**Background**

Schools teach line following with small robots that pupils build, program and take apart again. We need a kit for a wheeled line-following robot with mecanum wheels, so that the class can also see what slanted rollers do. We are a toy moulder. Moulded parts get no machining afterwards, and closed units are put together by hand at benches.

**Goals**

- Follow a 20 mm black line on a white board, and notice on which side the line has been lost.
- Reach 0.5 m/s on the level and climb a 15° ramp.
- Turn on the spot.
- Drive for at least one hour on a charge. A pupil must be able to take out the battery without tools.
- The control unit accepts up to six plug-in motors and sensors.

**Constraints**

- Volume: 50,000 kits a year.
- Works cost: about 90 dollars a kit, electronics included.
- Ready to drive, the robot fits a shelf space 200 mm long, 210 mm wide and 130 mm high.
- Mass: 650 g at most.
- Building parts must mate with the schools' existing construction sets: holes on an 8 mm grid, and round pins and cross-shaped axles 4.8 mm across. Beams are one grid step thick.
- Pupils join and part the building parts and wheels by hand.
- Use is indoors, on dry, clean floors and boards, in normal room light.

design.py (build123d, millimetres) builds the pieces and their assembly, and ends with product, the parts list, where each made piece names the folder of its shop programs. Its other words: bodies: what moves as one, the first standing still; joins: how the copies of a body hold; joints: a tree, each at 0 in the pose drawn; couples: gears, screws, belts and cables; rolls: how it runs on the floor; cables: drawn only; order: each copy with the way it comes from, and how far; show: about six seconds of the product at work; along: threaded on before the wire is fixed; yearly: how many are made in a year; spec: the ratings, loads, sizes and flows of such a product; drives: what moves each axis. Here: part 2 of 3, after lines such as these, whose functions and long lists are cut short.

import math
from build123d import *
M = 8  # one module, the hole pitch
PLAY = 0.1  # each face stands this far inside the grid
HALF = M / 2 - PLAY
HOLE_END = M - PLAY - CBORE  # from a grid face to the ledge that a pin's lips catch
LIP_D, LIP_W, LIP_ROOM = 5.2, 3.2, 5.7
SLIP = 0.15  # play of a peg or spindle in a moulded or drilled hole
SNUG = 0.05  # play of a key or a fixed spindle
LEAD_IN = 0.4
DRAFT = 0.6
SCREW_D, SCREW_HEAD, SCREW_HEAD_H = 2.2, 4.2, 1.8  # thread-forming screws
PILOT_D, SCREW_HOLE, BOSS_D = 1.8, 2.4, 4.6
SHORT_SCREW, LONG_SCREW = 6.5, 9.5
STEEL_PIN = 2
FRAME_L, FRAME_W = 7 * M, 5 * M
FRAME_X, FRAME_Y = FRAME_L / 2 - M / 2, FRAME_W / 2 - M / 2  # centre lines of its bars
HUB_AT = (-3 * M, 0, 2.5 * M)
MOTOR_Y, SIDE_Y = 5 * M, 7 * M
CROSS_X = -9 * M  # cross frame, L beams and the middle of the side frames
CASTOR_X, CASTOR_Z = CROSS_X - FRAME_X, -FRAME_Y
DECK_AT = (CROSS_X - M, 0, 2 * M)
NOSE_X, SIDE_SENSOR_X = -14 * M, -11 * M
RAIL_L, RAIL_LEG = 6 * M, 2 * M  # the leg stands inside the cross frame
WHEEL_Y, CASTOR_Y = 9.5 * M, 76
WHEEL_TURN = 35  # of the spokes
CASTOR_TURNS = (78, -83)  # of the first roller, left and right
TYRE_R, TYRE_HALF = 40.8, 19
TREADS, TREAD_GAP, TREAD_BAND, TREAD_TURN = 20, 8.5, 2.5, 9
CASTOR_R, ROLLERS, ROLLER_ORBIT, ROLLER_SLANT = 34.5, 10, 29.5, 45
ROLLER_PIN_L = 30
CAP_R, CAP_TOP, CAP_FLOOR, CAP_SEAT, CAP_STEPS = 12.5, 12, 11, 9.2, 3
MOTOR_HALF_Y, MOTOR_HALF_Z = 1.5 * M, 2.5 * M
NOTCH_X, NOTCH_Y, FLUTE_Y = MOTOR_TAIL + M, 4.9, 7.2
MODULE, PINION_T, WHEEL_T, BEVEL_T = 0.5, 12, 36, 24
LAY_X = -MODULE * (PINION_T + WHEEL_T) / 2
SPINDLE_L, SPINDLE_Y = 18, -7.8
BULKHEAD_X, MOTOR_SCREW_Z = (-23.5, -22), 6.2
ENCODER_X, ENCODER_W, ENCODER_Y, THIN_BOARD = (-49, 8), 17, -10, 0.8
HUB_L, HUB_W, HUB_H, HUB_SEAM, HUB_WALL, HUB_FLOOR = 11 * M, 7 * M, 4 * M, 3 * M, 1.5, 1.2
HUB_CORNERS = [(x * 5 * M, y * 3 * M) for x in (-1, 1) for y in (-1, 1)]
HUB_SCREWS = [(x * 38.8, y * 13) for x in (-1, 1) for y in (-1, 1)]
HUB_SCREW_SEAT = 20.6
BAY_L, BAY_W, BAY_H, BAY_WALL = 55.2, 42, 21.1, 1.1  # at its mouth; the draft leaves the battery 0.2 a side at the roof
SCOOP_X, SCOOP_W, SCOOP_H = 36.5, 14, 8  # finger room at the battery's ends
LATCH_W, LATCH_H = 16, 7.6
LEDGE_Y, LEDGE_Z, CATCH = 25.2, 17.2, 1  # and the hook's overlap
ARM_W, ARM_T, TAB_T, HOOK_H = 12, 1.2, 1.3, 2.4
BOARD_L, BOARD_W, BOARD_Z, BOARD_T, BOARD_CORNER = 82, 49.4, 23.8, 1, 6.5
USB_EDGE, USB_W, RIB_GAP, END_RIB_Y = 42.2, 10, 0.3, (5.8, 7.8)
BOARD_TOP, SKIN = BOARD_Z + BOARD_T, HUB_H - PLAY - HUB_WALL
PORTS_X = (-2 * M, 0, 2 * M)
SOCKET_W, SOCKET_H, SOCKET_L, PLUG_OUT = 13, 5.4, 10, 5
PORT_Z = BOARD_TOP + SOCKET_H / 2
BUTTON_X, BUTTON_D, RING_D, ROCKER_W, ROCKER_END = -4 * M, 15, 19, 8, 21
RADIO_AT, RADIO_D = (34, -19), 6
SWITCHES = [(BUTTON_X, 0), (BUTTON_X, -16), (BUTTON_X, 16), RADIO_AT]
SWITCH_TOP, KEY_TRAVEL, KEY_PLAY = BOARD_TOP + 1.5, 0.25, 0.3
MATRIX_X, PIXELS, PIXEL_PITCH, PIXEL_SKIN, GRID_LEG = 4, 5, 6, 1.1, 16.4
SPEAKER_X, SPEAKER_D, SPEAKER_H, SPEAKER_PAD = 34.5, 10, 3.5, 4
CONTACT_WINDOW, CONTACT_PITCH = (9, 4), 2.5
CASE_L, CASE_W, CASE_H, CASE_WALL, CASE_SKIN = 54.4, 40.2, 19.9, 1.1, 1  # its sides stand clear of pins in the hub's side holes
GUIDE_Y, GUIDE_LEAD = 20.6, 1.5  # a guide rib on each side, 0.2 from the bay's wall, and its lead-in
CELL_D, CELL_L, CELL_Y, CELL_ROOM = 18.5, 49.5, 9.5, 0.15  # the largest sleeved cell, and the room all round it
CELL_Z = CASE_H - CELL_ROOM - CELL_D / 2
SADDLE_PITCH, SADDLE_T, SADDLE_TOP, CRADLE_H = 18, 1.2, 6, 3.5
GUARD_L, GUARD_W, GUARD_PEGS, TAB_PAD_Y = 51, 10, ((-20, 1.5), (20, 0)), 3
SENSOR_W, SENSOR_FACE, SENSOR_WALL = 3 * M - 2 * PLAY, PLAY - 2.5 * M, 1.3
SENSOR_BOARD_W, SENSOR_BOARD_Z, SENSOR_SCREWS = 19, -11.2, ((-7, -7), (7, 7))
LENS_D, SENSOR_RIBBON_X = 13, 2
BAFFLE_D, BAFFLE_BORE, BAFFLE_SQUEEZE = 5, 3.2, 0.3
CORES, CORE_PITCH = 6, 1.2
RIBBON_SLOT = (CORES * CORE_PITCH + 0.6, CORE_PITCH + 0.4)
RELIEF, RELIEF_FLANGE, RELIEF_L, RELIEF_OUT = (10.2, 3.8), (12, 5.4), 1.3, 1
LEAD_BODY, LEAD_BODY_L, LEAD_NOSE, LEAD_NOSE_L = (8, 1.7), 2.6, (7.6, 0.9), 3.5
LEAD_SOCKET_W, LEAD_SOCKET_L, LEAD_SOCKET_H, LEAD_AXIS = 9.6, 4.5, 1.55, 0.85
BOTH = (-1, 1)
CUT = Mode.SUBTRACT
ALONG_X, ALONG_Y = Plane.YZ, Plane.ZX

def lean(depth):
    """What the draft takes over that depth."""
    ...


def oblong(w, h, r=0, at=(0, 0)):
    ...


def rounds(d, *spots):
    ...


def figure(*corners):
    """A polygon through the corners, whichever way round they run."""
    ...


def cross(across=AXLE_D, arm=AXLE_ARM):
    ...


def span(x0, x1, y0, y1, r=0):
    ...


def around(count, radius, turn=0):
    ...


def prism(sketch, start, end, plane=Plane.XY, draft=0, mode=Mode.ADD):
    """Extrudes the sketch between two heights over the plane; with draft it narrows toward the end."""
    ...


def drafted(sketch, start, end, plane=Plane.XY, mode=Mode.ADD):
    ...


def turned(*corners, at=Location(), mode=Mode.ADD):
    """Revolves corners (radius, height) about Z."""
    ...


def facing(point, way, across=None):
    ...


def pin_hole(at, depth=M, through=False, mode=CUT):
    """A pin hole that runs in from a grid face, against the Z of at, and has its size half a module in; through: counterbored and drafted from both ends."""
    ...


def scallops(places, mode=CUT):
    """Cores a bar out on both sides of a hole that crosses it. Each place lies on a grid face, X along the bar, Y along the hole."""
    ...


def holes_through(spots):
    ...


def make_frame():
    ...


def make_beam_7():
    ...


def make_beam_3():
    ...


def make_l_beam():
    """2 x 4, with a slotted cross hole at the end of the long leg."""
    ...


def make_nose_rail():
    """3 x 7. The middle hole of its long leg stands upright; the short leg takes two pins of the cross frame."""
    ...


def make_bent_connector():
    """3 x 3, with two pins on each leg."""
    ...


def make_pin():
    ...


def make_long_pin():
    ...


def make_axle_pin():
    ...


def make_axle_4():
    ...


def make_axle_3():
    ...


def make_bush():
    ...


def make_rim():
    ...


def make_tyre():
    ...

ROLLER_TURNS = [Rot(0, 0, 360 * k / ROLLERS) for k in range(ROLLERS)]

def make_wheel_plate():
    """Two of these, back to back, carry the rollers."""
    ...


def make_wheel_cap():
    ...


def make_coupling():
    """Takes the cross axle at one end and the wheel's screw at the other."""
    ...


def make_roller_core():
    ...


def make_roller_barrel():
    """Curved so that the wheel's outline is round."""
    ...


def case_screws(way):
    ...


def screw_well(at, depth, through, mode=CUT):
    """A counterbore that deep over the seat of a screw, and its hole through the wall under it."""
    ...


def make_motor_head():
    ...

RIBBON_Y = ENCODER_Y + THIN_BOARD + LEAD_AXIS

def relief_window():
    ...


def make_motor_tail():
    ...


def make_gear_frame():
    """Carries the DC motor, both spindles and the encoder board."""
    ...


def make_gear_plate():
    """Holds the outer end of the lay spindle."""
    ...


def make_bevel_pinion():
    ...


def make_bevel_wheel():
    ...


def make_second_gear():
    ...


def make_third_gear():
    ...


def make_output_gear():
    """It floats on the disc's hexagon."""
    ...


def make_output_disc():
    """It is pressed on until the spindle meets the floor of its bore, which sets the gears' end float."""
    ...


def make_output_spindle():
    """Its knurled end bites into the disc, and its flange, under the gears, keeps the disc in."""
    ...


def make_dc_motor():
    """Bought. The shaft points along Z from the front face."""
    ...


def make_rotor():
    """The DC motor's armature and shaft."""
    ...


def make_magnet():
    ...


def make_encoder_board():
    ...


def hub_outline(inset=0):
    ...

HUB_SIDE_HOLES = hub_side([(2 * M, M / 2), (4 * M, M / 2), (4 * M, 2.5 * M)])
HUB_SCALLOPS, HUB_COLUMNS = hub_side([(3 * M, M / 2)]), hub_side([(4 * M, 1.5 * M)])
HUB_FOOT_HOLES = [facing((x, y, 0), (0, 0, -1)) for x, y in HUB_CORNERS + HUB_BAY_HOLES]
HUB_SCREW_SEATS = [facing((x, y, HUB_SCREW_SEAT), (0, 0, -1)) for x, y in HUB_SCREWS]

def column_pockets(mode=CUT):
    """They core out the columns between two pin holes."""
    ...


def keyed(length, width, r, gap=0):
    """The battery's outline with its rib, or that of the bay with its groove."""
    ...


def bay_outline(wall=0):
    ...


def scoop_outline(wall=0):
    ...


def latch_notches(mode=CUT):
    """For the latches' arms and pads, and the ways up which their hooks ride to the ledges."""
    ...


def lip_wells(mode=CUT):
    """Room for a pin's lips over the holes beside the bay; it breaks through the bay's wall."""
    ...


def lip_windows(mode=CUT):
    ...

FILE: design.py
def make_hub_base():
    in_wall, bay_side = HUB_W / 2 - 1, BAY_W / 2
    quarters = [(x, y) for x in BOTH for y in BOTH]
    with BuildPart() as base:
        drafted(hub_outline(), HUB_SEAM, PLAY)
        drafted(hub_outline(HUB_WALL), HUB_SEAM, HUB_FLOOR, mode=CUT)
        drafted(bay_outline(BAY_WALL), HUB_FLOOR, BAY_H + 1)
        drafted(scoop_outline(BAY_WALL), HUB_FLOOR, SCOOP_H + BAY_WALL)
        # Bars and columns for the pin holes
        drafted(Sketch() + [span(x * 12, x * 37.5, y * (bay_side + 0.1), y * in_wall) for x, y in quarters], HUB_FLOOR, 7.6)
        drafted(Sketch() + [oblong(7.6, in_wall - bay_side + 0.3, at=(x * 4 * M, y * (in_wall + bay_side + 0.1) / 2)) for x, y in quarters],
                HUB_FLOOR, BOARD_Z - PLAY)
        drafted(rounds(7, *HUB_CORNERS), HUB_FLOOR, HOLE_END)
        drafted(rounds(6, *HUB_CORNERS), HUB_SEAM, HOLE_END, mode=CUT)
        with BuildPart():  # the ledges that the latches catch
            for y in BOTH:
                prism(figure((y * (LEDGE_Y - lean(LEDGE_Z)), HUB_FLOOR), (y * LEDGE_Y, LEDGE_Z), (y * in_wall, LEDGE_Z), (y * in_wall, HUB_FLOOR)),
                      -2 * M, 2 * M, ALONG_X)
            drafted(oblong(LATCH_W + 3, HUB_W), HUB_FLOOR, HUB_SEAM, mode=Mode.INTERSECT)
        drafted(rounds(7.8, *HUB_SCREWS), HUB_FLOOR, HUB_SCREW_SEAT + 1.2)
        drafted(rounds(BOSS_D + 0.4, *HUB_SCREWS), HUB_SCREW_SEAT + 1.2, BOARD_Z)
        drafted(bay_outline(), 0, BAY_H, mode=CUT)
        drafted(scoop_outline(), 0, SCOOP_H, mode=CUT)
        latch_notches()
        # The speaker sounds through the roof of the rear scoop
        drafted(Sketch() + [oblong(1.2, 7, at=(SPEAKER_X - 2.2 * k, 0)) for k in range(3)], SCOOP_H + BAY_WALL, SCOOP_H, mode=CUT)
        drafted(oblong(*CONTACT_WINDOW), BAY_H + 1, BAY_H - PLAY, mode=CUT)
        for at in HUB_SCREW_SEATS:
            screw_well(at, HUB_SCREW_SEAT, BOARD_Z - HUB_SCREW_SEAT)
        add([pin_hole(at, mode=Mode.PRIVATE) for at in HUB_SIDE_HOLES + HUB_FOOT_HOLES], mode=CUT)
        lip_wells()
        lip_windows()
        scallops(HUB_SCALLOPS)
        column_pockets()
    return base.part


def pixels():
    return [(MATRIX_X + PIXEL_PITCH * (i - PIXELS // 2), PIXEL_PITCH * (k - PIXELS // 2)) for i in range(PIXELS) for k in range(PIXELS)]


def rockers(gap):
    return oblong(ROCKER_W + 2 * gap, 2 * (ROCKER_END + gap), ROCKER_W / 2 - 0.5 + gap, (BUTTON_X, 0))


def hub_notches(mode=CUT):
    """For the six ports and the micro-B USB socket."""
    ports = Sketch() + [span(x - SOCKET_W / 2 - 0.2, x + SOCKET_W / 2 + 0.2, y * (HUB_W / 2 - 2), y * (HUB_W / 2 + 1)) for x in PORTS_X for y in BOTH]
    return [drafted(ports, HUB_SEAM, BOARD_TOP + SOCKET_H + PLAY, mode=mode),
            drafted(span(HUB_L / 2 - 2, HUB_L / 2 + 1, -4.5, 4.5), HUB_SEAM, BOARD_TOP + 3.4, mode=mode)]


def make_hub_top():
    face = HUB_H - PLAY
    with BuildPart() as top:
        drafted(hub_outline(), HUB_SEAM, face)
        fillet(top.edges().group_by(Axis.Z)[-1], 0.5)
        drafted(hub_outline(HUB_WALL), HUB_SEAM, SKIN, mode=CUT)
        drafted(rounds(7, *HUB_CORNERS), SKIN, HUB_H - HOLE_END)
        drafted(rounds(BOSS_D, *HUB_SCREWS), SKIN, BOARD_TOP)
        drafted(rounds(PILOT_D, *HUB_SCREWS), BOARD_TOP, SKIN + 0.4, mode=CUT)
        # Ribs stand clear of the board, and their tapered ends locate it in the base
        inner_x, inner_y = HUB_L / 2 - PLAY - HUB_WALL, HUB_W / 2 - PLAY - HUB_WALL
        for start, end, into_wall, draft in ((SKIN, HUB_SEAM, 0.5, DRAFT), (HUB_SEAM, HUB_SEAM - 1.4, -PLAY, 6)):
            ribs = [span(x * (BOARD_L / 2 + RIB_GAP), x * (inner_x + into_wall), y * END_RIB_Y[0], y * END_RIB_Y[1]) for x in BOTH for y in BOTH]
            ribs += [span(x * 25.8, x * 27.8, y * (BOARD_W / 2 + RIB_GAP), y * (inner_y + into_wall)) for x in BOTH for y in BOTH]
            prism(Sketch() + ribs, start, end, draft=draft)
        add([pin_hole(Pos(x, y, HUB_H), HOLE_END + 0.1, mode=Mode.PRIVATE) for x, y in HUB_CORNERS], mode=CUT)
        drafted(rounds(LIP_ROOM, *HUB_CORNERS), HUB_SEAM, HUB_H - HOLE_END, mode=CUT)
        hub_notches()
        drafted(rounds(RING_D + 0.2, (BUTTON_X, 0)) + rockers(0.2) + rounds(RADIO_D + 0.4, RADIO_AT), SKIN, face, mode=CUT)
        # The light matrix shines through where the skin is thin
        drafted(Sketch() + [oblong(4.6, 4.6, at=at) for at in pixels()], SKIN, face - PIXEL_SKIN, mode=CUT)
    return top.part


RING_FOOT = SKIN - 1.1
RING_FLAT = HUB_L / 2 - PLAY - HUB_WALL + BUTTON_X - RIB_GAP  # its flange ends short of the front wall
RING_TAB_Y = END_RIB_Y[0] - 2 * PLAY
KEY_FLANGE = SKIN - KEY_PLAY  # the keys stand on their switches, clear of the skin


def make_light_ring():
    """A funnel round the centre button, on four legs. A tab between the top's front ribs keeps the legs off the lamps."""
    inner, outer = BUTTON_D / 2 + 0.2, RING_D / 2
    with BuildPart() as ring:
        turned((inner, RING_FOOT), (outer + 1, RING_FOOT), (outer + 1 - PLAY, SKIN), (outer, SKIN), (outer - PLAY, HUB_H - PLAY),
               (outer - 0.4, HUB_H - PLAY), (inner + PLAY, HUB_H - 1.2))
        drafted(span(-outer - 1, -M, -RING_TAB_Y, RING_TAB_Y), RING_FOOT, SKIN)
        drafted(span(-RING_D, -RING_FLAT, -outer, outer), SKIN, RING_FOOT, mode=CUT)
        drafted(rounds(1.6, *around(4, outer + PLAY, 45)), RING_FOOT, BOARD_TOP)
    return ring.part


def button(outline, hollow, flange, face, under):
    """A hollow key, with a flange that catches under its opening and a stem down to its switch."""
    drafted(flange, under - 1, under)
    drafted(outline, under, face)
    drafted(hollow, under - 1, face - 1.2, mode=CUT)
    drafted(rounds(2), face - 1.2, SWITCH_TOP)


def make_centre_button():
    with BuildPart() as key:
        button(rounds(BUTTON_D), rounds(BUTTON_D - 2.4), rounds(BUTTON_D + 2), HUB_H - 0.5, RING_FOOT - KEY_PLAY)
    return key.part


def make_side_button():
    at = SWITCHES[2]
    with BuildPart() as key:
        shift, beyond_ring = Pos(-at[0], -at[1]), span(BUTTON_X - M, BUTTON_X + M, 0, HUB_W)
        outline = (rockers(0) & beyond_ring) - rounds(RING_D + 2.4, (BUTTON_X, 0))
        flange = (rockers(0.5) & beyond_ring) - rounds(RING_D + 2.4, (BUTTON_X, 0))
        button(shift * outline, rounds(ROCKER_W - 2.4), shift * flange, HUB_H - PLAY, KEY_FLANGE)
        drafted(shift * ((rockers(-0.02) & beyond_ring) - rounds(RING_D + 0.4, (BUTTON_X, 0)) - span(BUTTON_X - M, BUTTON_X + M, 12, HUB_W)),
                SKIN + KEY_TRAVEL + KEY_PLAY, HUB_H - PLAY)
    return key.part


def make_radio_button():
    with BuildPart() as key:
        turned((0, SWITCH_TOP), (1, SWITCH_TOP), (1.1, KEY_FLANGE - 1), (RADIO_D / 2 + 0.8, KEY_FLANGE - 1), (RADIO_D / 2 + 0.7, KEY_FLANGE),
               (RADIO_D / 2, KEY_FLANGE), (RADIO_D / 2 - PLAY, HUB_H - PLAY), (0, HUB_H - PLAY))
        ring = RADIO_D / 2 - 0.9
        turned((ring - 0.3, HUB_H - PLAY), (ring, HUB_H - 0.4), (ring + 0.3, HUB_H - PLAY), mode=CUT)
    return key.part


GRID_LEGS = [(MATRIX_X + x * GRID_LEG, y * 2 * PIXEL_PITCH) for x in BOTH for y in BOTH]
GRID_FOOT, GRID_TOP, GRID_PEG = BOARD_TOP + 1.2, SKIN - 0.2, 1.5


def make_light_grid():
    """Keeps each lamp's light to its own square."""
    size = PIXELS * PIXEL_PITCH + 1.2
    with BuildPart() as grid:
        drafted(oblong(size, size, 0.5, (MATRIX_X, 0)) + rounds(2.8, *GRID_LEGS), GRID_FOOT, GRID_TOP)
        drafted(Sketch() + [oblong(4.9, 4.9, at=at) for at in pixels()], GRID_FOOT, GRID_TOP, mode=CUT)
        drafted(rounds(2.6, *GRID_LEGS), GRID_FOOT, BOARD_TOP)
        drafted(rounds(GRID_PEG - SLIP, *GRID_LEGS), BOARD_TOP, BOARD_Z)
    return grid.part


def make_main_board():
    with BuildPart() as board:
        with BuildSketch(mode=Mode.PRIVATE) as outline:
            Rectangle(BOARD_L, BOARD_W)
            chamfer(outline.vertices(), BOARD_CORNER)  # clear of pins in the top's corner holes
            add(span(0, USB_EDGE, -USB_W / 2, USB_W / 2))  # a tongue carries the USB socket
            fillet(outline.vertices().filter_by(lambda corner: corner.X > 0 and abs(corner.Y) < USB_W), 0.6)
        prism(outline.sketch - rounds(SCREW_HOLE, *HUB_SCREWS) - rounds(GRID_PEG, *GRID_LEGS), 0, BOARD_T)
    return board.part


def plug_nose(gap):
    """Its rib is the key."""
    return oblong(10 + gap, 3 + gap) + oblong(2 + gap, 1 + gap, at=(2, 1.6))


def make_socket():
    """Bought. Z points out of the hub, from the socket's mouth."""
    with BuildPart() as socket:
        prism(oblong(SOCKET_W, SOCKET_H), -SOCKET_L, 0)
        prism(plug_nose(PLAY), 1.5 - SOCKET_L, 0, mode=CUT)
    return socket.part


def make_plug():
    """Bought with its ribbon."""
    with BuildPart() as plug:
        prism(plug_nose(0), 1.5 - SOCKET_L, 0)
        prism(oblong(11, 6, 1), 0, PLUG_OUT)
        prism(Sketch() + [oblong(2.4, 7.2, 1, (x * 6.2, 0)) for x in BOTH], 0.3, PLUG_OUT - 1)
        prism(oblong(*RIBBON_SLOT), PLUG_OUT - 2, PLUG_OUT, mode=CUT)
    return plug.part


def make_switch():
    with BuildPart() as switch:
        prism(oblong(5.1, 5.1), BOARD_TOP, BOARD_TOP + 0.8)
        prism(rounds(2.1), BOARD_TOP + 0.3, SWITCH_TOP, mode=CUT)
    return switch.part


def make_plunger():
    """The switch's moving part."""
    with BuildPart() as plunger:
        prism(rounds(2), BOARD_TOP + 0.3 + KEY_TRAVEL, SWITCH_TOP)
    return plunger.part


def make_contacts():
    with BuildPart() as block:
        prism(oblong(CONTACT_WINDOW[0] - 1, CONTACT_WINDOW[1] - 1), BAY_H + 0.4, BOARD_Z)
        prism(rounds(1, *((CONTACT_PITCH * k, 0) for k in (-1, 0, 1))), CASE_H, BAY_H + 0.4)
    return block.part


def make_speaker():
    """Bought. It is soldered to the board by its back."""
    with BuildPart() as speaker:
        prism(rounds(SPEAKER_D), 0, SPEAKER_H - 1.2)
        prism(rounds(6), 0, SPEAKER_H)
    return speaker.part


TAB_Y = (LEDGE_Y - 0.2 - TAB_T, LEDGE_Y - 0.2)


def cell_rooms(gap):
    prism(rounds(CELL_D + 2 * gap, *((y * CELL_Y, CELL_Z) for y in BOTH)), -CASE_L / 2, CASE_L / 2, ALONG_X, mode=CUT)


def make_battery_case():
    floor, arm, face = PLAY + CASE_SKIN, PLAY + ARM_T, HUB_W / 2 - 0.2
    root, (inner, outer), tip = GUIDE_Y + lean(CASE_H), TAB_Y, LEDGE_Y + CATCH
    with BuildPart() as case:
        drafted(keyed(CASE_L, CASE_W, 1.5), CASE_H, PLAY)
        drafted(oblong(CASE_L - 2 * CASE_WALL, CASE_W - 2 * CASE_WALL, 0.5), CASE_H, floor, mode=CUT)
        with BuildPart():  # saddles under the cells
            drafted(Sketch() + [oblong(SADDLE_T, 9, at=(k * SADDLE_PITCH, 0)) for k in (-1, 0, 1)], floor, SADDLE_TOP)
            cell_rooms(CELL_ROOM)
        # A latch: a short spring arm and a tall tab with a ribbed finger pad. The hook pulls within 11 degrees of the line from the arm,
        # well inside its angle of friction, so no load cams it off the ledge
        with BuildPart() as latch:
            hook = [(outer, LEDGE_Z + SNUG), (tip, LEDGE_Z + SNUG), (tip, LEDGE_Z + 0.5), (outer - PLAY, LEDGE_Z + HOOK_H)]
            rounded = [(inner - PLAY, arm + 0.4), (inner - 0.5, arm), (root + 0.4, arm), (root - PLAY, arm + 0.5)]
            prism(figure((root - PLAY, PLAY), (outer, PLAY), *hook, (inner + PLAY, LEDGE_Z + HOOK_H), *rounded), -M, M, ALONG_X)
            drafted(span(-ARM_W / 2, ARM_W / 2, 0, HUB_W), PLAY, HUB_SEAM, mode=Mode.INTERSECT)
            in_wall, crest = (CASE_W - CASE_WALL) / 2, (GUIDE_Y + lean(GUIDE_LEAD), CASE_H - GUIDE_LEAD)
            prism(figure((in_wall, PLAY), (root, PLAY), crest, (CASE_W / 2, CASE_H), (in_wall, CASE_H)), -M, M, ALONG_X)  # the guide rib
            for inset, back, front in ((0, outer - PLAY, face - 0.7), (1, face - 0.7, face - 0.4)):
                pad = span(-M, LATCH_H - inset, PLAY + inset - LATCH_W / 2, LATCH_W / 2 - PLAY - inset, 3 - inset) - span(-2 * M, PLAY, -LATCH_W, LATCH_W)
                drafted(pad, back, front, ALONG_Y)
            drafted(Sketch() + [oblong(1, 9.5, 0.45, (z, 0)) for z in (2.2, 4.6)], face - 0.4, face, ALONG_Y)
        add(latch.part.rotate(Axis.Z, 180))
    return case.part


def make_battery_lid():
    """It carries the protection board and both cells, whose tabs are soldered before the case goes on."""
    inside = (CASE_L - 2 * CASE_WALL - PLAY, CASE_W - 2 * CASE_WALL - PLAY)
    with BuildPart() as lid:
        drafted(keyed(CASE_L, CASE_W, 1.5), CASE_H, CASE_H + CASE_SKIN)
        chamfer(lid.edges().group_by(Axis.Z)[-1], LEAD_IN)
        # Tongues locate it for welding
        drafted(Sketch() + [span(-22, 22, y * (inside[1] / 2 - 1.3), y * inside[1] / 2) for y in BOTH], CASE_H, CASE_H - 1.5)
        drafted(Sketch() + [span(x * (inside[0] / 2 - 1.3), x * inside[0] / 2, y * 15, y * 18) for x in BOTH for y in BOTH], CASE_H, CASE_H - 1.5)
        with BuildPart():  # cradles, in which the cells are glued
            cradles = [oblong(SADDLE_T, inside[1] / 2 - GUARD_W / 2 - 1, at=(k * SADDLE_PITCH, y * (inside[1] + GUARD_W) / 4)) for k in (-1, 0, 1) for y in BOTH]
            drafted(Sketch() + cradles, CASE_H, CASE_H - CRADLE_H)
            cell_rooms(SNUG / 2)
        drafted(rounds(STEEL_PIN - SLIP, *GUARD_PEGS), CASE_H, CASE_H - THIN_BOARD - 0.3)
        drafted(oblong(*CONTACT_WINDOW), CASE_H + CASE_SKIN, CASE_H, mode=CUT)
    return lid.part


def make_guard_board():
    """The battery's protection board."""
    with BuildPart() as board:
        prism(oblong(GUARD_L, GUARD_W) - rounds(STEEL_PIN, *GUARD_PEGS), 0, THIN_BOARD)
    return board.part


def make_cell():
    with BuildPart() as cell:
        prism(rounds(CELL_D), -CELL_L / 2, CELL_L / 2 - 0.5)
        prism(rounds(7), 0, CELL_L / 2)
    return cell.part


# ---------------------------------------------------------------- colour sensor
SENSOR_HOLES = [facing((x, y * 1.5 * M, 0), (0, y, 0)) for x in (0, M) for y in BOTH] + [facing((-1.5 * M, y * M, 0), (-1, 0, 0)) for y in BOTH]


def make_sensor_back():
    inside, ledge, lips = SENSOR_W / 2 - SENSOR_WALL - 0.05, 1.5 * M - HOLE_END + PLAY, M + LIP_ROOM / 2
    with BuildPart() as back:
        drafted(oblong(SENSOR_W, SENSOR_W, 1.5), -HALF, HALF)
        # Tongues locate the shell for welding
        drafted(Sketch() + [oblong(2.4, 2.4, at=(x * (inside - 1.2), y * (inside - 1.2))) for x in BOTH for y in BOTH], -HALF, -HALF - 1.2)
        # The hollow in which the pins' lips catch
        drafted(span(-3.6, lips, -ledge, ledge) + [span(-ledge, -3.3, y * 4, y * lips) for y in BOTH], -HALF, HALF - 1.1, mode=CUT)
        prism(Pos(SENSOR_RIBBON_X, 0) * relief_window(), HALF, HALF - 1.2, mode=CUT)
        holes_through([(-M, 0)])
        add([pin_hole(at, mode=Mode.PRIVATE) for at in SENSOR_HOLES], mode=CUT)
        scallops([facing((-M, y * (M + PLAY), M / 2), (0, 0, 1), (0, 1, 0)) for y in BOTH])
    return back.part


def make_sensor_shell():
    floor = SENSOR_FACE + SENSOR_WALL
    with BuildPart() as shell:
        drafted(oblong(SENSOR_W, SENSOR_W, 1.5), -HALF, SENSOR_FACE)
        chamfer(shell.edges().group_by(Axis.Z)[0], 0.5)
        drafted(oblong(SENSOR_W - 2 * SENSOR_WALL, SENSOR_W - 2 * SENSOR_WALL), -HALF, floor, mode=CUT)
        drafted(rounds(BOSS_D, *SENSOR_SCREWS), floor, SENSOR_BOARD_Z - THIN_BOARD)
        drafted(rounds(PILOT_D, *SENSOR_SCREWS), SENSOR_BOARD_Z, floor, mode=CUT)
        drafted(rounds(LENS_D), floor, SENSOR_FACE, mode=CUT)
    return shell.part


LENS_BACK = SENSOR_FACE + SENSOR_WALL + 0.2


def make_lens():
    floor, r = SENSOR_FACE + SENSOR_WALL, LENS_D / 2 - PLAY
    with BuildPart() as lens:
        turned((0, SENSOR_FACE), (r - 0.3, SENSOR_FACE), (r - lean(1), SENSOR_FACE + 0.3), (r, floor), (r + 0.9, floor), (r + 0.8, floor + 1),
               (r - 1.2, floor + 1), (r - 1.5, LENS_BACK), (0, LENS_BACK))
        drafted(rounds(BAFFLE_BORE), LENS_BACK, LENS_BACK + 1)
    return lens.part


def make_baffle():
    """A soft tube that keeps the lamps' light off the receiver, and presses the lens into its window."""
    with BuildPart() as baffle:
        drafted(rounds(BAFFLE_D), LENS_BACK - BAFFLE_SQUEEZE, SENSOR_BOARD_Z - THIN_BOARD)
        drafted(rounds(BAFFLE_BORE), LENS_BACK - BAFFLE_SQUEEZE, SENSOR_BOARD_Z - THIN_BOARD, mode=CUT)
    return baffle.part


# The end of a lead: Z points out of the device, from the face of its wall
def make_relief():
    """It comes threaded on the ribbon, pushes the plug home and is welded into its window: a pull on the lead ends here."""
    with BuildPart() as relief:
        drafted(oblong(*RELIEF_FLANGE, 1), 0, RELIEF_OUT)
        prism(oblong(*RELIEF, 0.5), 0, -RELIEF_L, draft=3)
        prism(oblong(*(size + PLAY for size in LEAD_BODY)), 0, -RELIEF_L, mode=CUT)
        prism(oblong(CORES * CORE_PITCH + 0.2, CORE_PITCH + PLAY), 0, RELIEF_OUT, mode=CUT)
    return relief.part


def lead_nose(gap):
    """Its cut corner is the key. On every lead and device the first core, motor line 1, lies at that end."""
    width, height = LEAD_NOSE
    return oblong(width + gap, height + gap) - oblong(1.6 - gap, height - gap, at=(width / 2, height / 2))


def make_lead_plug():
    """Bought, crimped on its ribbon."""
    with BuildPart() as plug:
        prism(oblong(*LEAD_BODY), 0, -LEAD_BODY_L)
        prism(lead_nose(0), -LEAD_BODY_L, -LEAD_BODY_L - LEAD_NOSE_L)
        prism(oblong(CORES * CORE_PITCH + 0.2, CORE_PITCH + PLAY), 0, -1.5, mode=CUT)
    return plug.part


def lead_socket(outline, length):
    with BuildPart() as socket:
        prism(outline, -LEAD_BODY_L, -LEAD_BODY_L - length)
        prism(lead_nose(PLAY), -LEAD_BODY_L, -LEAD_BODY_L - LEAD_NOSE_L, mode=CUT)
    return socket.part


def make_motor_socket():
    """Bought. It lies on the encoder board."""
    return lead_socket(span(-LEAD_SOCKET_W / 2, LEAD_SOCKET_W / 2, -LEAD_AXIS, LEAD_SOCKET_H - LEAD_AXIS), LEAD_SOCKET_L)


def make_sensor_socket():
    """Bought. It stands on the back of the sensor board."""
    return lead_socket(oblong(LEAD_SOCKET_W, 4), HALF - LEAD_BODY_L - SENSOR_BOARD_Z)


def make_sensor_board():
    """It lies face down in the shell."""
    with BuildPart() as board:
        prism(oblong(SENSOR_BOARD_W, SENSOR_BOARD_W) - rounds(SCREW_HOLE, *((x, -y) for x, y in SENSOR_SCREWS)), 0, THIN_BOARD)
    return board.part


# ---------------------------------------------------------------- standard parts
def screw(d, length, head_d, head_h, point):
    with BuildPart() as part:
        turned((0, -length), (d / 2 - point / 2, -length), (d / 2, point - length), (d / 2, 0), (head_d / 2, 0), (head_d / 2, head_h / 2),
               (head_d / 3, head_h), (0, head_h))
        prism(cross(d, 0.5), head_h, head_h / 3, mode=CUT)
    return part.part


def make_short_screw():
    return screw(SCREW_D, SHORT_SCREW, SCREW_HEAD, SCREW_HEAD_H, 1.8)


def make_long_screw():
    return screw(SCREW_D, LONG_SCREW, SCREW_HEAD, SCREW_HEAD_H, 1.8)


def make_motor_screw():
    return screw(2, 4, 4, 1.6, 0.3)


def dowel(length):
    with BuildPart() as pin:
        prism(rounds(STEEL_PIN), 0, length)
        chamfer(pin.edges().filter_by(GeomType.CIRCLE), 0.2)
    return pin.part


def make_spindle():
    return dowel(SPINDLE_L)


def make_roller_pin():
    return dowel(ROLLER_PIN_L)


# ---------------------------------------------------------------- where the pieces stand
X, Y, Z = Vector(1, 0, 0), Vector(0, 1, 0), Vector(0, 0, 1)
SIDES = ("left", "right")
# The low front axle sets the chassis nose up
NOSE_UP = math.degrees(math.atan2(CASTOR_Z, CASTOR_X) + math.pi - math.asin((TYRE_R - CASTOR_R) / math.hypot(CASTOR_X, CASTOR_Z)))
CHASSIS = Pos(0, 0, TYRE_R) * Rot(0, NOSE_UP, 0)


def stands(point, way, across=X):
    return CHASSIS * facing(point, way, across)


HUB = CHASSIS * Pos(HUB_AT)
MOTORS = [CHASSIS * Pos(0, -MOTOR_Y, 0) * Rot(180, 0, 0), CHASSIS * Pos(0, MOTOR_Y, 0)]
LAY_SHAFTS = [motor * facing((LAY_X, 0, 0), Y, X) for motor in MOTORS]
OUTPUT_SHAFTS = [motor * facing((0, 0, 0), Y, X) for motor in MOTORS]
OUTPUTS = [shaft * Rot(0, 0, WHEEL_TURN) for shaft in OUTPUT_SHAFTS]
CANS = [motor * facing((BULKHEAD_X[0], 0, 0), X, Z) for motor in MOTORS]
WHEELS = [output * Pos(0, 0, WHEEL_Y - MOTOR_Y) for output in OUTPUTS]
CASTORS = [stands((CASTOR_X, side * CASTOR_Y, CASTOR_Z), Y * side) * Rot(0, 0, turn) for side, turn in zip(BOTH, CASTOR_TURNS)]
ROLLER_PLACES = [castor * turn * Pos(ROLLER_ORBIT, 0, 0) * Rot(-ROLLER_SLANT, 0, 0) for castor in CASTORS for turn in ROLLER_TURNS]
SENSORS = [CHASSIS * Pos(x, y, CASTOR_Z) for x, y in ((NOSE_X, 0), (SIDE_SENSOR_X, -4 * M), (SIDE_SENSOR_X, 4 * M))]
LEADS = [at * facing((SENSOR_RIBBON_X, 0, HALF), Z, -X) for at in SENSORS]
LEADS += [at * facing((NOTCH_X - lean(MOTOR_HALF_Y + RIBBON_Y), RIBBON_Y, 0), -X, Z) for at in MOTORS]
PORTS = [HUB * facing((x, side * (HUB_W / 2 - PLAY), PORT_Z), Y * side, X * -side) for side in BOTH for x in PORTS_X]
USED_PORTS = (0, 1, 2, 4, 5)
CONNECTORS = [stands((HUB_AT[0] + end * 4 * M, side * 4 * M, 3 * M), X * side, Y * side) for side in BOTH for end in BOTH]

# Each pin with the two pieces that it snaps into
PINS = [(stands((CROSS_X + M, side * 3 * M, 2.5 * M), Z), "Hub base-1", "Frame-1") for side in BOTH]
for n, side in enumerate(BOTH, 1):
    PINS += [(stands((x, side * FRAME_L / 2, 2 * M), Y), f"L beam-{n}", "Frame-1") for x in (CROSS_X, CROSS_X - M)]
    PINS += [(stands((CROSS_X + FRAME_X, side * (SIDE_Y - M / 2), z * FRAME_Y), Y, Z), f"Motor tail-{n}", f"Frame-{n + 2}") for z in BOTH]
    PINS += [(stands((x, side * 2.5 * M, CASTOR_Z), Y, Z), f"Nose rail-{n}", f"Sensor back-{n + 1}") for x in (SIDE_SENSOR_X, SIDE_SENSOR_X + M)]
    PINS += [(stands((NOSE_X - 1.5 * M, side * M, CASTOR_Z), X, Z), "Sensor back-1", "Nose bar-1")]
    PINS += [(stands((SIDE_SENSOR_X, side * (SIDE_Y - 1.5 * M), CASTOR_Z), Y, Z), f"Sensor back-{n + 1}", f"Side link-{n}")]
# Each long pin with the pieces that its ends snap into; it clamps a third between its collar and the far one
LONG_PINS = []
for n, side in enumerate(BOTH, 1):
    inward = Y * -side
    LONG_PINS += [(stands((x, side * 2.5 * M, CASTOR_Z), inward, Z), f"Nose cheek-{n}", "Sensor back-1") for x in (NOSE_X, NOSE_X + M)]
    # Two through the cross frame into each rail
    LONG_PINS += [(stands((CROSS_X, side * FRAME_L / 2, CASTOR_Z), inward), f"Nose rail-{n}")]
    LONG_PINS += [(stands((CROSS_X, side * FRAME_L / 2, CASTOR_Z + RAIL_LEG), inward), f"L beam-{n}", f"Nose rail-{n}")]
    # One ties the nose to the side frame, far below the deck's pins in the hub
    LONG_PINS += [(stands((SIDE_SENSOR_X + M, side * (SIDE_Y - M / 2), CASTOR_Z), inward), f"Frame-{n + 2}", f"Sensor back-{n + 1}")]

if __name__ == "__main__":
    frame, beam_7, beam_3, l_beam, connector = make_frame(), make_beam_7(), make_beam_3(), make_l_beam(), make_bent_connector()
    pin, long_pin, axle_pin, axle_4, axle_3, bush = make_pin(), make_long_pin(), make_axle_pin(), make_axle_4(), make_axle_3(), make_bush()
    rim, tyre, plate, cap, coupling = make_rim(), make_tyre(), make_wheel_plate(), make_wheel_cap(), make_coupling()
    core, barrel, roller_pin = make_roller_core(), make_roller_barrel(), make_roller_pin()
    head, tail, gear_frame, gear_plate, disc = make_motor_head(), make_motor_tail(), make_gear_frame(), make_gear_plate(), make_output_disc()
    pinion, bevel_wheel, second, third, last = make_bevel_pinion(), make_bevel_wheel(), make_second_gear(), make_third_gear(), make_output_gear()
    can, rotor, magnet, spindle, encoder = make_dc_motor(), make_rotor(), make_magnet(), make_spindle(), make_encoder_board()
    side_button, switch, plunger, socket, plug, cell = make_side_button(), make_switch(), make_plunger(), make_socket(), make_plug(), make_cell()
    back, shell, lens, sensor_board = make_sensor_back(), make_sensor_shell(), make_lens(), make_sensor_board()
    short_screw, long_screw, motor_screw = make_short_screw(), make_long_screw(), make_motor_screw()
    output_spindle, baffle, rail = make_output_spindle(), make_baffle(), make_nose_rail()
    relief, lead_plug, sensor_socket, motor_socket = make_relief(), make_lead_plug(), make_sensor_socket(), make_motor_socket()
    half_tooth = Rot(0, 0, 180 / PINION_T)
    assembly = Compound(children=[
        HUB * make_hub_base(),  # Hub base-1
        HUB * make_hub_top(),  # Hub top-1
        HUB * Pos(0, 0, BOARD_Z) * make_main_board(),  # Main board-1
        HUB * make_light_grid(),  # Light grid-1
        HUB * Pos(BUTTON_X, 0) * make_light_ring(),  # Light ring-1
        HUB * Pos(BUTTON_X, 0) * make_centre_button(),  # Centre button-1
        *[HUB * Pos(at) * Rot(0, 0, turn) * side_button for at, turn in zip(SWITCHES[1:3], (180, 0))],  # Side button
        HUB * Pos(RADIO_AT) * make_radio_button(),  # Radio button-1
        *[HUB * Pos(at) * switch for at in SWITCHES],  # Switch
        *[HUB * Pos(at) * plunger for at in SWITCHES],  # Switch plunger
        *[port * socket for port in PORTS],  # Port socket
        *[PORTS[k] * plug for k in USED_PORTS],  # Plug
        HUB * make_contacts(),  # Battery contacts-1
        HUB * facing((SPEAKER_X, 0, BOARD_Z), -Z) * make_speaker(),  # Speaker-1
        *[HUB * at * long_screw for at in HUB_SCREW_SEATS],  # Hub screw

        HUB * make_battery_case(),  # Battery case-1
        HUB * make_battery_lid(),  # Battery lid-1
        HUB * Pos(0, 0, CASE_H - THIN_BOARD) * make_guard_board(),  # Protection board-1
        *[HUB * facing((0, side * CELL_Y, CELL_Z), X * side) * cell for side in BOTH],  # Cell
        stands(DECK_AT, Z, Y) * frame,  # Frame-1
        stands((CROSS_X, 0, -M), X, Y) * frame,  # Frame-2
        *[stands((CROSS_X, side * SIDE_Y, 0), Y) * frame for side in BOTH],  # Frame
        *[stands((CROSS_X, side * 4 * M, 2 * M), Y, -Z) * l_beam for side in BOTH],  # L beam
        *[at * connector for at in CONNECTORS],  # Bent connector
        *[stands((CROSS_X, side * 2 * M, CASTOR_Z), Y, -X) * rail for side in BOTH],  # Nose rail
        *[stands((NOSE_X, side * 3 * M, CASTOR_Z), Y) * beam_3 for side in BOTH],  # Nose cheek
        stands((NOSE_X - 2 * M, 0, CASTOR_Z), X, Y) * beam_7,  # Nose bar-1
        *[stands((SIDE_SENSOR_X, side * (SIDE_Y - M), CASTOR_Z), Y) * beam_3 for side in BOTH],  # Side link
        *[at * pin for at, *_ in PINS],  # Pin
        *[at * long_pin for at, *_ in LONG_PINS],  # Long pin
        *[stands((CROSS_X, side * FRAME_L / 2, -M), Y * side) * axle_pin for side in BOTH],  # Axle pin
        *[at * back for at in SENSORS],  # Sensor back
        *[at * shell for at in SENSORS],  # Sensor shell
        *[at * lens for at in SENSORS],  # Lens
        *[at * baffle for at in SENSORS],  # Light baffle
        *[at * relief for at in LEADS],  # Strain relief
        *[at * lead_plug for at in LEADS],  # Lead plug
        *[at * sensor_socket for at in LEADS[:3]],  # Sensor socket
        *[at * motor_socket for at in LEADS[3:]],  # Motor socket
        *[at * Pos(0, 0, SENSOR_BOARD_Z) * Rot(180, 0, 0) * sensor_board for at in SENSORS],  # Sensor board
        *[at * Pos(x, y, SENSOR_BOARD_Z) * short_screw for at in SENSORS for x, y in SENSOR_SCREWS],  # Sensor screw
        *[at * head for at in MOTORS],  # Motor head
        *[at * tail for at in MOTORS],  # Motor tail
        *[at * gear_frame for at in MOTORS],  # Gear frame
        *[at * gear_plate for at in MOTORS],  # Gear plate
        *[at * seat * short_screw for at in MOTORS for way in BOTH for seat in case_screws(way)],  # Housing screw
        *[at * can for at in CANS],  # DC motor
        *[at * facing((BULKHEAD_X[0], 0, 0), X, Y) * half_tooth * rotor for at in MOTORS],  # Rotor
        *[at * Pos(x * MOTOR_SCREW_Z, 0, BULKHEAD_X[1] - BULKHEAD_X[0]) * motor_screw for at in CANS for x in BOTH],  # Motor screw
        *[at * facing((LAY_X, 0, 0), X, Y) * half_tooth * pinion for at in MOTORS],  # Bevel pinion
        *[at * bevel_wheel for at in LAY_SHAFTS],  # Bevel wheel
        *[at * half_tooth * second for at in OUTPUT_SHAFTS],  # Second gear
        *[at * third for at in LAY_SHAFTS],  # Third gear
        *[at * last for at in OUTPUTS],  # Output gear
        *[at * disc for at in OUTPUTS],  # Output disc
        *[at * Pos(0, 0, SPINDLE_Y) * spindle for at in LAY_SHAFTS],  # Lay spindle
        *[at * output_spindle for at in OUTPUTS],  # Output spindle
        *[at * magnet for at in OUTPUTS],  # Encoder magnet
        *[at * Pos(0, 0, ENCODER_Y) * encoder for at in OUTPUT_SHAFTS],  # Encoder board
        *[at * rim for at in WHEELS],  # Rim
        *[at * Rot(0, 0, TREAD_TURN) * tyre for at in WHEELS],  # Tyre
        *[at * Pos(0, 0, -1.5 * M) * bush for at in WHEELS],  # Bush
        *[at * Pos(0, 0, M) * Rot(180, 0, 0) * axle_4 for at in WHEELS],  # Drive axle
        *[at * Rot(flip, 0, 0) * plate for at in CASTORS for flip in (0, 180)],  # Wheel plate
        *[at * cap for at in CASTORS],  # Wheel cap
        *[at * coupling for at in CASTORS],  # Coupling
        *[at * Pos(0, 0, CAP_SEAT) * short_screw for at in CASTORS],  # Wheel screw
        *[at * Pos(0, 0, SIDE_Y - M / 2 - CASTOR_Y) * axle_3 for at in CASTORS],  # Castor axle
        *[at * core for at in ROLLER_PLACES],  # Roller core
        *[at * barrel for at in ROLLER_PLACES],  # Roller barrel
        *[at * Pos(0, 0, -ROLLER_PIN_L / 2) * roller_pin for at in ROLLER_PLACES],  # Roller pin
    ])


# ---------------------------------------------------------------- the product
def spot(at, point=(0, 0, 0)):
    return [round(v, 4) for v in (at * Pos(point)).position]


def heading(at, way=Z):
    return [round(v, 6) for v in (at * Pos(way)).position - at.position]


def copies(piece, first, last=None):
    return [f"{piece}-{n}" for n in range(first, (last or first) + 1)]


def pair(piece, n, each=2):
    """The copies of a piece in the nth of several like units."""
    return copies(piece, each * (n - 1) + 1, each * n)


def pins_in(*pieces):
    return [f"Pin-{n}" for n, (_, *held) in enumerate(PINS, 1) if set(pieces) <= set(held)]


def moulded(folder, colour, material="ABS"):
    return {"folder": folder, "material": material, "finish": colour if colour == "clear" else f"{colour} plastic"}


def board(folder):
    return {"folder": folder, "material": "FR4", "finish": "green plastic"}


def bought(name, finish, material, grams):
    return {"bought": name, "finish": finish, "material": material, "grams": grams}


POM, GLASS_NYLON = "acetal (POM)", "PA6-GF30"
BLACK, WHITE, YELLOW, AZURE, MAGENTA = "#141416", "#f2f0ea", "#f2bb1d", "#4fbad6", "#a3235f"
GREY, DARK_GREY, GUNMETAL, TAN = "#a9adb1", "#6b6b69", "#57514f", "#d2bc8a"
DC_MOTOR = "brushed DC motor, 130 size, 7.2 V, 9500 rpm free, 8 mN m and 1.4 A stalled"
SWITCH = "tactile switch 5.1 x 5.1 x 1.5 with a dome spring of 3.4 N, surface mount, 12 V 50 mA"
SHORT_TAPPING = {"bought": f"TAPPING {SCREW_D}x{SHORT_SCREW}"}
PIECES = {
    "Hub base": moulded("hub_base", YELLOW),
    "Hub top": moulded("hub_top", WHITE),
    "Main board": board("main_board"),
    "Light grid": moulded("light_grid", BLACK),
    "Light ring": moulded("light_ring", WHITE, "PC"),
    "Centre button": moulded("centre_button", WHITE),
    "Side button": moulded("side_button", WHITE),
    "Radio button": moulded("radio_button", "#d9d9d6", "PC"),
    "Switch": bought(SWITCH, "steel", "steel", 0.08),
    "Switch plunger": bought(SWITCH, "brass", "brass", 0.02),
    "Port socket": bought("six-pole keyed port socket, surface mount, 2 A", f"{WHITE} plastic", "PA6", 0.7),
    "Plug": bought("six-pole keyed plug on 250 mm of ribbon cable, 2 A", "clear", "PC", 5),
    "Battery contacts": bought("three-pole spring contact block, 4 A, stroke 1.2 mm", "brass", "brass", 0.3),  # one piece, pressed in 0.7
    "Speaker": bought("speaker 10 mm, surface mount, 32 ohm 0.3 W", "black plastic", "steel", 1),
    "Hub screw": {"bought": f"TAPPING {SCREW_D}x{LONG_SCREW}"},
    "Battery case": moulded("battery_case", YELLOW),
    "Battery lid": moulded("battery_lid", YELLOW),
    "Protection board": board("protection_board"),
    "Cell": bought("lithium-ion cell 18500 with tabs, 3.65 V 2100 mAh", "blue plastic", "steel", 34),
    "Frame": moulded("frame", BLACK),
    "L beam": moulded("l_beam", YELLOW),
    "Bent connector": moulded("bent_connector", GREY, POM),
    "Nose rail": moulded("nose_rail", MAGENTA),
    "Nose cheek": moulded("beam_3", MAGENTA),
    "Nose bar": moulded("beam_7", AZURE),
    "Side link": moulded("beam_3", BLACK),
    "Pin": moulded("pin", BLACK, POM),
    "Long pin": moulded("long_pin", BLACK, POM),
    "Axle pin": moulded("axle_pin", TAN, POM),
    "Sensor back": moulded("sensor_back", BLACK),
    "Sensor shell": moulded("sensor_shell", WHITE),
    "Lens": moulded("lens", "clear", "PC"),
    "Light baffle": {"folder": "light_baffle", "material": "TPE", "finish": "black rubber"},
    "Strain relief": moulded("strain_relief", BLACK),
    "Lead plug": bought("six-pole keyed crimp plug, pitch 1.2, 2 A", f"{WHITE} plastic", "PA6", 0.1),
    "Sensor socket": bought("six-pole keyed socket, pitch 1.2, upright, 12.5 high, surface mount, 2 A", f"{BLACK} plastic", "PA6", 0.6),
    "Motor socket": bought("six-pole keyed socket, pitch 1.2, side entry, 1.55 high, surface mount, 2 A", f"{BLACK} plastic", "PA6", 0.1),
    "Sensor board": board("sensor_board"),
    "Sensor screw": SHORT_TAPPING,
    "Motor head": moulded("motor_head", WHITE),
    "Motor tail": moulded("motor_tail", AZURE),
    "Gear frame": moulded("gear_frame", DARK_GREY, GLASS_NYLON),
    "Gear plate": moulded("gear_plate", GREY, "PA6"),
    "Housing screw": SHORT_TAPPING,
    "DC motor": {**bought(DC_MOTOR, "zinc steel", "steel", 12),
                 "threads": [{"male": False, "d": 2, "pitch": 0.4, "from": [x * MOTOR_SCREW_Z, 0, 0], "to": [x * MOTOR_SCREW_Z, 0, -3]} for x in BOTH]},
    "Rotor": bought(DC_MOTOR, "copper", "steel", 6),
    "Motor screw": {"bought": "ISO7045 M2x4"},  # with a locking patch on its thread
    "Bevel pinion": moulded("bevel_pinion", WHITE, POM),
    "Bevel wheel": moulded("bevel_wheel", WHITE, POM),
    "Second gear": moulded("second_gear", WHITE, POM),
    "Third gear": moulded("third_gear", DARK_GREY, GLASS_NYLON),
    "Output gear": moulded("output_gear", DARK_GREY, GLASS_NYLON),
    "Output disc": moulded("output_disc", AZURE, POM),
    "Lay spindle": {"bought": f"ISO2338 {STEEL_PIN}x{SPINDLE_L}"},
    "Output spindle": {"folder": "output_spindle", "material": "stainless steel 304", "finish": "stainless steel"},
    "Encoder magnet": bought("ring magnet 6 x 2 x 2.5, N42, magnetised across", "nickel", "neodymium", 0.47),
    "Encoder board": board("encoder_board"),
    "Rim": moulded("rim", GREY),
    "Tyre": {"folder": "tyre", "material": "TPE", "finish": "black rubber"},
    "Bush": moulded("bush", GREY),
    "Drive axle": moulded("axle_4", DARK_GREY, POM),
    "Wheel plate": moulded("wheel_plate", GUNMETAL),
    "Wheel cap": moulded("wheel_cap", GUNMETAL),
    "Coupling": moulded("coupling", BLACK),
    "Wheel screw": SHORT_TAPPING,
    "Castor axle": moulded("axle_3", DARK_GREY, POM),
    "Roller core": moulded("roller_core", WHITE, POM),
    "Roller barrel": {"folder": "roller_barrel", "material": "TPE", "finish": "black rubber"},
    "Roller pin": {"bought": f"ISO2338 {STEEL_PIN}x{ROLLER_PIN_L}"},
}

BODIES, JOINTS, COUPLES = {"chassis": []}, [], []
JOINS = [[f"{kind}-{n}", piece, "snap"] for kind, pins in (("Pin", PINS), ("Long pin", LONG_PINS)) for n, (_, *held) in enumerate(pins, 1) for piece in held]
JOINS += [[part, "Main board-1", "solder"] for part in copies("Switch", 1, 4) + copies("Port socket", 1, 6) + ["Battery contacts-1", "Speaker-1"]]
# A plug is held by the friction of its contact springs
JOINS += [[f"Plug-{n}", f"Port socket-{port + 1}", "press"] for n, port in enumerate(USED_PORTS, 1)]
JOINS += [["Light grid-1", "Main board-1", "glue"], ["Battery lid-1", "Battery case-1", "weld"],
          ["Protection board-1", "Battery lid-1", "glue"], ["Battery case-1", "Hub base-1", "snap"]]
JOINS += [[cell, "Battery lid-1", "glue"] for cell in copies("Cell", 1, 2)]
JOINS += [[f"Sensor shell-{n}", f"Sensor back-{n}", "weld"] for n in (1, 2, 3)]
DEVICES = [(f"Sensor socket-{n}", f"Sensor board-{n}", f"Sensor back-{n}") for n in (1, 2, 3)]
DEVICES += [(f"Motor socket-{n}", f"Encoder board-{n}", f"Motor tail-{n}") for n in (1, 2)]
for n, (socket_copy, board_copy, wall) in enumerate(DEVICES, 1):
    JOINS += [[socket_copy, board_copy, "solder"], [f"Lead plug-{n}", socket_copy, "press"], [f"Strain relief-{n}", wall, "weld"]]


def hinge(name, on, at, moves):
    BODIES[name] = moves
    JOINTS.append({"name": name, "type": "hinge", "on": on, "moves": name, "at": spot(at), "axis": heading(at)})


KEYS = {"centre key": "Centre button-1", "left key": "Side button-1", "right key": "Side button-2", "radio key": "Radio button-1"}
for n, (name, key) in enumerate(KEYS.items(), 1):
    BODIES[name] = [key, f"Switch plunger-{n}"]  # the key only stands on the plunger, and lifts off it within its play
    JOINTS.append({"name": name, "type": "slide", "on": "chassis", "moves": name, "at": spot(HUB, (*SWITCHES[n - 1], SKIN)), "axis": heading(HUB, -Z),
                   "range": [0, KEY_TRAVEL], "holds_by": [f"Switch-{n}", f"Switch plunger-{n}"]})

for n, side in enumerate(SIDES, 1):
    own = lambda *pieces: [f"{piece}-{n}" for piece in pieces]
    output, lay = OUTPUT_SHAFTS[n - 1], LAY_SHAFTS[n - 1]
    hinge(f"{side} drive", "chassis", stands((0, BOTH[n - 1] * SIDE_Y, 0), -Y),
          own("Output disc", "Output gear", "Output spindle", "Encoder magnet", "Drive axle", "Bush", "Rim", "Tyre"))
    hinge(f"{side} third gear", "chassis", lay, own("Third gear"))
    hinge(f"{side} second gear", "chassis", output, own("Second gear"))
    hinge(f"{side} bevel wheel", "chassis", lay, own("Bevel wheel"))
    hinge(f"{side} rotor", "chassis", CANS[n - 1], own("Rotor", "Bevel pinion"))
    step_up = WHEEL_T / PINION_T
    COUPLES += [{"follows": f"{side} third gear", "drive": f"{side} drive", "ratio": BOTH[n - 1] * step_up, "between": own("Third gear", "Output gear")},
                {"follows": f"{side} second gear", "drive": f"{side} third gear", "ratio": -step_up, "between": own("Second gear", "Third gear")},
                {"follows": f"{side} bevel wheel", "drive": f"{side} second gear", "ratio": -step_up, "between": own("Bevel wheel", "Second gear")},
                {"follows": f"{side} rotor", "drive": f"{side} bevel wheel", "ratio": -BEVEL_T / PINION_T, "between": own("Bevel pinion", "Bevel wheel")}]
    hinge(f"{side} castor", "chassis", stands((CASTOR_X, BOTH[n - 1] * SIDE_Y, CASTOR_Z), -Y),
          own("Castor axle", "Coupling", "Wheel cap", "Wheel screw") + pair("Wheel plate", n) + pair("Roller pin", n, ROLLERS))
    for k in range(ROLLERS * (n - 1), ROLLERS * n):
        roller = [f"Roller core-{k + 1}", f"Roller barrel-{k + 1}"]
        hinge(f"{side} roller {k % ROLLERS + 1}", f"{side} castor", ROLLER_PLACES[k], roller)
        JOINS.append([*roller[::-1], "overmould"])
    # A cross hole grips its axle by the kit's light clutch, which a hand undoes; the cross carries the torque
    JOINS += [[*own(a, b), "press"] for a, b in (("Drive axle", "Rim"), ("Drive axle", "Bush"), ("Drive axle", "Output disc"),
                                                 ("Castor axle", "Coupling"), ("Axle pin", "L beam"))]
    # On a flat up to its shoulder, and on a knurl; only the knurl has to hold against a pull
    JOINS += [[*own(a, b), "press"] for a, b in (("Bevel pinion", "Rotor"), ("Output spindle", "Output disc"))]
    JOINS += [[*own("Output spindle", "Encoder magnet"), "glue"], [*own("Encoder board", "Gear frame"), "glue"], [f"Axle pin-{n}", "Frame-2", "snap"]]
    JOINS += [[*own("Tyre", "Rim"), "snap"]]  # its beads are stretched over the rim's humps, and drive by friction
    for bent, half in zip(pair("Bent connector", n), own("Motor tail", "Motor head")):
        JOINS += [[bent, half, "snap"], [bent, "Hub base-1", "snap"]]


def put(pieces, way=None, travel=30, at=CHASSIS):
    step = {"put": [pieces] if isinstance(pieces, str) else pieces}
    return step if way is None else {**step, "from": heading(at, way), "travel": travel}


def group(name, *steps):
    return {"group": name, "steps": list(steps)}


def lead(n):
    return group(f"lead {n}", put(f"Strain relief-{n}"), put(f"Lead plug-{n}", -Z, 15, LEADS[n - 1]))


def sensor_steps(n):
    return [lead(n), group(f"sensor board {n}", put(f"Sensor board-{n}"), put(f"Sensor socket-{n}", Z)),
            group(f"sensor {n}", put(f"Sensor shell-{n}"), put(f"Lens-{n}", Z), put(f"Light baffle-{n}", Z), put(f"@sensor board {n}", Z),
                  put(pair("Sensor screw", n), Z), put(f"Sensor back-{n}", Z), put(f"@lead {n}", Z))]


def motor_steps(n):
    at, screws = MOTORS[n - 1], pair("Housing screw", n, 4)
    fit = lambda piece, way, travel=30: put(f"{piece}-{n}", way, travel, at)
    # The DC motor's two wires come on the encoder board, and are soldered to its tags before the tail goes on
    return [group(f"DC motor {n}", put([f"DC motor-{n}", f"Rotor-{n}"]), fit("Bevel pinion", X)),
            group(f"output spindle {n}", put(f"Output spindle-{n}"), fit("Encoder magnet", -Y)),
            group(f"encoder {n}", put(f"Encoder board-{n}"), fit("Motor socket", Y)), lead(n + 3),
            group(f"motor {n}", put(f"Gear frame-{n}"), fit("Lay spindle", Y), fit("Bevel wheel", Y), put(f"@DC motor {n}", Y, 30, at),
                  put(pair("Motor screw", n), X, 40, at), put(f"@output spindle {n}", Y, 30, at), fit("Second gear", Y), fit("Third gear", Y),
                  fit("Output gear", Y), fit("Gear plate", Y), put(f"@encoder {n}", -Y, 30, at), fit("Motor head", X, 40), put(screws[2:], -Y, 20, at),
                  fit("Output disc", Y), fit("Motor tail", -X, 40), put(screws[:2], -Y, 20, at), put(f"@lead {n + 3}", -X, 30, at),
                  put(pair("Bent connector", n), Z, 20), put(pins_in(f"Motor tail-{n}"), Y, 20, at))]


def castor_steps(n):
    at, rollers = CASTORS[n - 1], range(ROLLERS * (n - 1) + 1, ROLLERS * n + 1)
    # The barrel is moulded onto its core, not slid on
    steps = [group(f"roller {k}", put(f"Roller core-{k}"), put(f"Roller barrel-{k}", Z, 30, ROLLER_PLACES[k - 1]),
                   put(f"Roller pin-{k}", Z, 35, ROLLER_PLACES[k - 1])) for k in rollers]
    outer, inner = pair("Wheel plate", n)
    # Each roller comes in from the rim, over its pocket, and drops into it
    laid_in = [{"put": [f"@roller {k}"], "path": [heading(at, Z * 3.3), heading(ROLLER_PLACES[k - 1], X * 20)]} for k in rollers]
    return steps + [group(f"castor {n}", put(f"Coupling-{n}"), put(inner, Z, 30, at), *laid_in, put(outer, Z, 30, at),
                          put(f"Wheel cap-{n}", Z, 20, at), put(f"Wheel screw-{n}", Z, 20, at))]


ORDER = [*(step for n in (1, 2, 3) for step in sensor_steps(n)), put("@sensor 1"), put(pins_in("Nose bar-1"), -X), put("Nose bar-1", -X)]
for n, side in enumerate(BOTH, 1):
    ORDER += [put(f"Nose rail-{n}", Y * side), put(pair("Long pin", n, 5)[:2], Y * side), put(f"Nose cheek-{n}", Y * side),
              put(pins_in(f"Nose rail-{n}"), Y * side), put(f"@sensor {n + 1}", Y * side),
              put(pins_in(f"Side link-{n}"), Y * side), put(f"Side link-{n}", Y * side), put(pair("Long pin", n, 5)[4], Y * side)]
ORDER += [put("Frame-2", X), *(put([*pair("Long pin", n, 5)[2:4], f"Axle pin-{n}"], Y * side) for n, side in enumerate(BOTH, 1))]
ORDER += [
    group("board", put("Main board-1"), *(put([f"Switch-{n}", f"Switch plunger-{n}"], Z) for n in range(1, 5)), put(copies("Port socket", 1, 6), Z),
          put(["Battery contacts-1", "Speaker-1"], -Z), put("Light grid-1", Z)),
    # The cells' tabs are soldered to the board from both open ends of this unit
    group("cells", put("Battery lid-1"), put("Protection board-1", -Z), put(copies("Cell", 1, 2), -Z)),
    group("battery", put("Battery case-1"), put("@cells", Z)),
    group("hub", put("Hub top-1"), put(copies("Side button", 1, 2) + ["Radio button-1"], -Z), put("Light ring-1", -Z), put("Centre button-1", -Z), put("@board", -Z),
          put("Hub base-1", -Z), put(copies("Hub screw", 1, 4), -Z, 35), put("@battery", -Z)),
    put("L beam-1", -Y), put(pins_in("Frame-1", "L beam-1"), Y), put("Frame-1", Y), put(pins_in("Frame-1", "L beam-2"), Y), put("L beam-2", Y),
    put(pins_in("Hub base-1"), Z), put("@hub", Z),
]
for n, side in enumerate(BOTH, 1):
    out = Y * side
    ORDER += [*motor_steps(n), put(f"@motor {n}", out), *castor_steps(n),
              group(f"side {n}", put(f"Frame-{n + 2}"), put(f"Castor axle-{n}", -out), put(f"@castor {n}", out)), put(f"@side {n}", out),
              group(f"wheel {n}", put(f"Rim-{n}"), put(f"Tyre-{n}", out, 40), put(f"Drive axle-{n}", out, 45), put(f"Bush-{n}", -out)), put(f"@wheel {n}", out)]
ORDER += [put(copies("Plug", 1, 3), -Y, 15), put(copies("Plug", 4, 5), Y, 15)]


def wire(at, d, finish, *points):
    """points: a place and the way the wire runs there."""
    return {"d": d, "finish": finish, "through": [["chassis", spot(at, point), heading(at, Vector(way).normalized())] for point, way in points]}


def ribbon(*stations):
    """Six cores side by side. stations: a place on the chassis, and the way across the ribbon there."""
    middle, cores = [Vector(place) for place, _ in stations], []
    ways = lambda line: [(b - a).normalized() for a, b in zip(line, line[1:])]
    along = lambda line: [(a + b).normalized() for a, b in zip(ways(line)[:1] + ways(line), ways(line) + ways(line)[-1:])]
    tangents = along(middle)
    tangents[1], tangents[-2] = tangents[0], tangents[-1]
    across = [(Vector(way) - t * t.dot(Vector(way))).normalized() for (_, way), t in zip(stations, tangents)]
    for k in range(CORES):
        line = [p + way * CORE_PITCH * (k - (CORES - 1) / 2) for p, way in zip(middle, across)]
        runs = along(line)
        runs[1], runs[-2] = runs[0], runs[-1]
        cores.append(wire(CHASSIS, CORE_PITCH, f"{WHITE} plastic", *zip(line, runs)))
    return cores


def from_port(port, across=X):
    x, side, z = HUB_AT[0] + PORTS_X[port % 3], BOTH[port // 3], HUB_AT[2] + PORT_Z
    return [((x, side * (HUB_W / 2 - PLAY + out), z), across) for out in (PLUG_OUT - 2, PLUG_OUT + 1)]


def to_sensor(x, y, across):
    return [((x + SENSOR_RIBBON_X, y, CASTOR_Z + z), across) for z in (HALF + RELIEF_OUT + 0.5, HALF - 1.5)]


def to_side_sensor(side):
    flat = X * side
    return [((-85, side * 10, 14), flat), ((-85, side * 19, 4), flat), ((-86, side * 29, -3), flat), *to_sensor(SIDE_SENSOR_X, side * 4 * M, flat)]


def to_motor(side):
    """Forward under the hub, and round into the motor's tail."""
    y = side * (MOTOR_Y + RIBBON_Y)
    return [((23, side * 18, 20), Y), ((12, side * 16, 10), Y), ((-12, side * 16, 4), Y - Z), ((-38, side * 17, 0), -Z), ((-53, side * 19, 0), -Z),
            ((-59.5, y - side * 5.5, 0), -Z), ((NOTCH_X - RELIEF_OUT - 0.5, y, 0), -Z), ((NOTCH_X + 1.4, y, 0), -Z)]
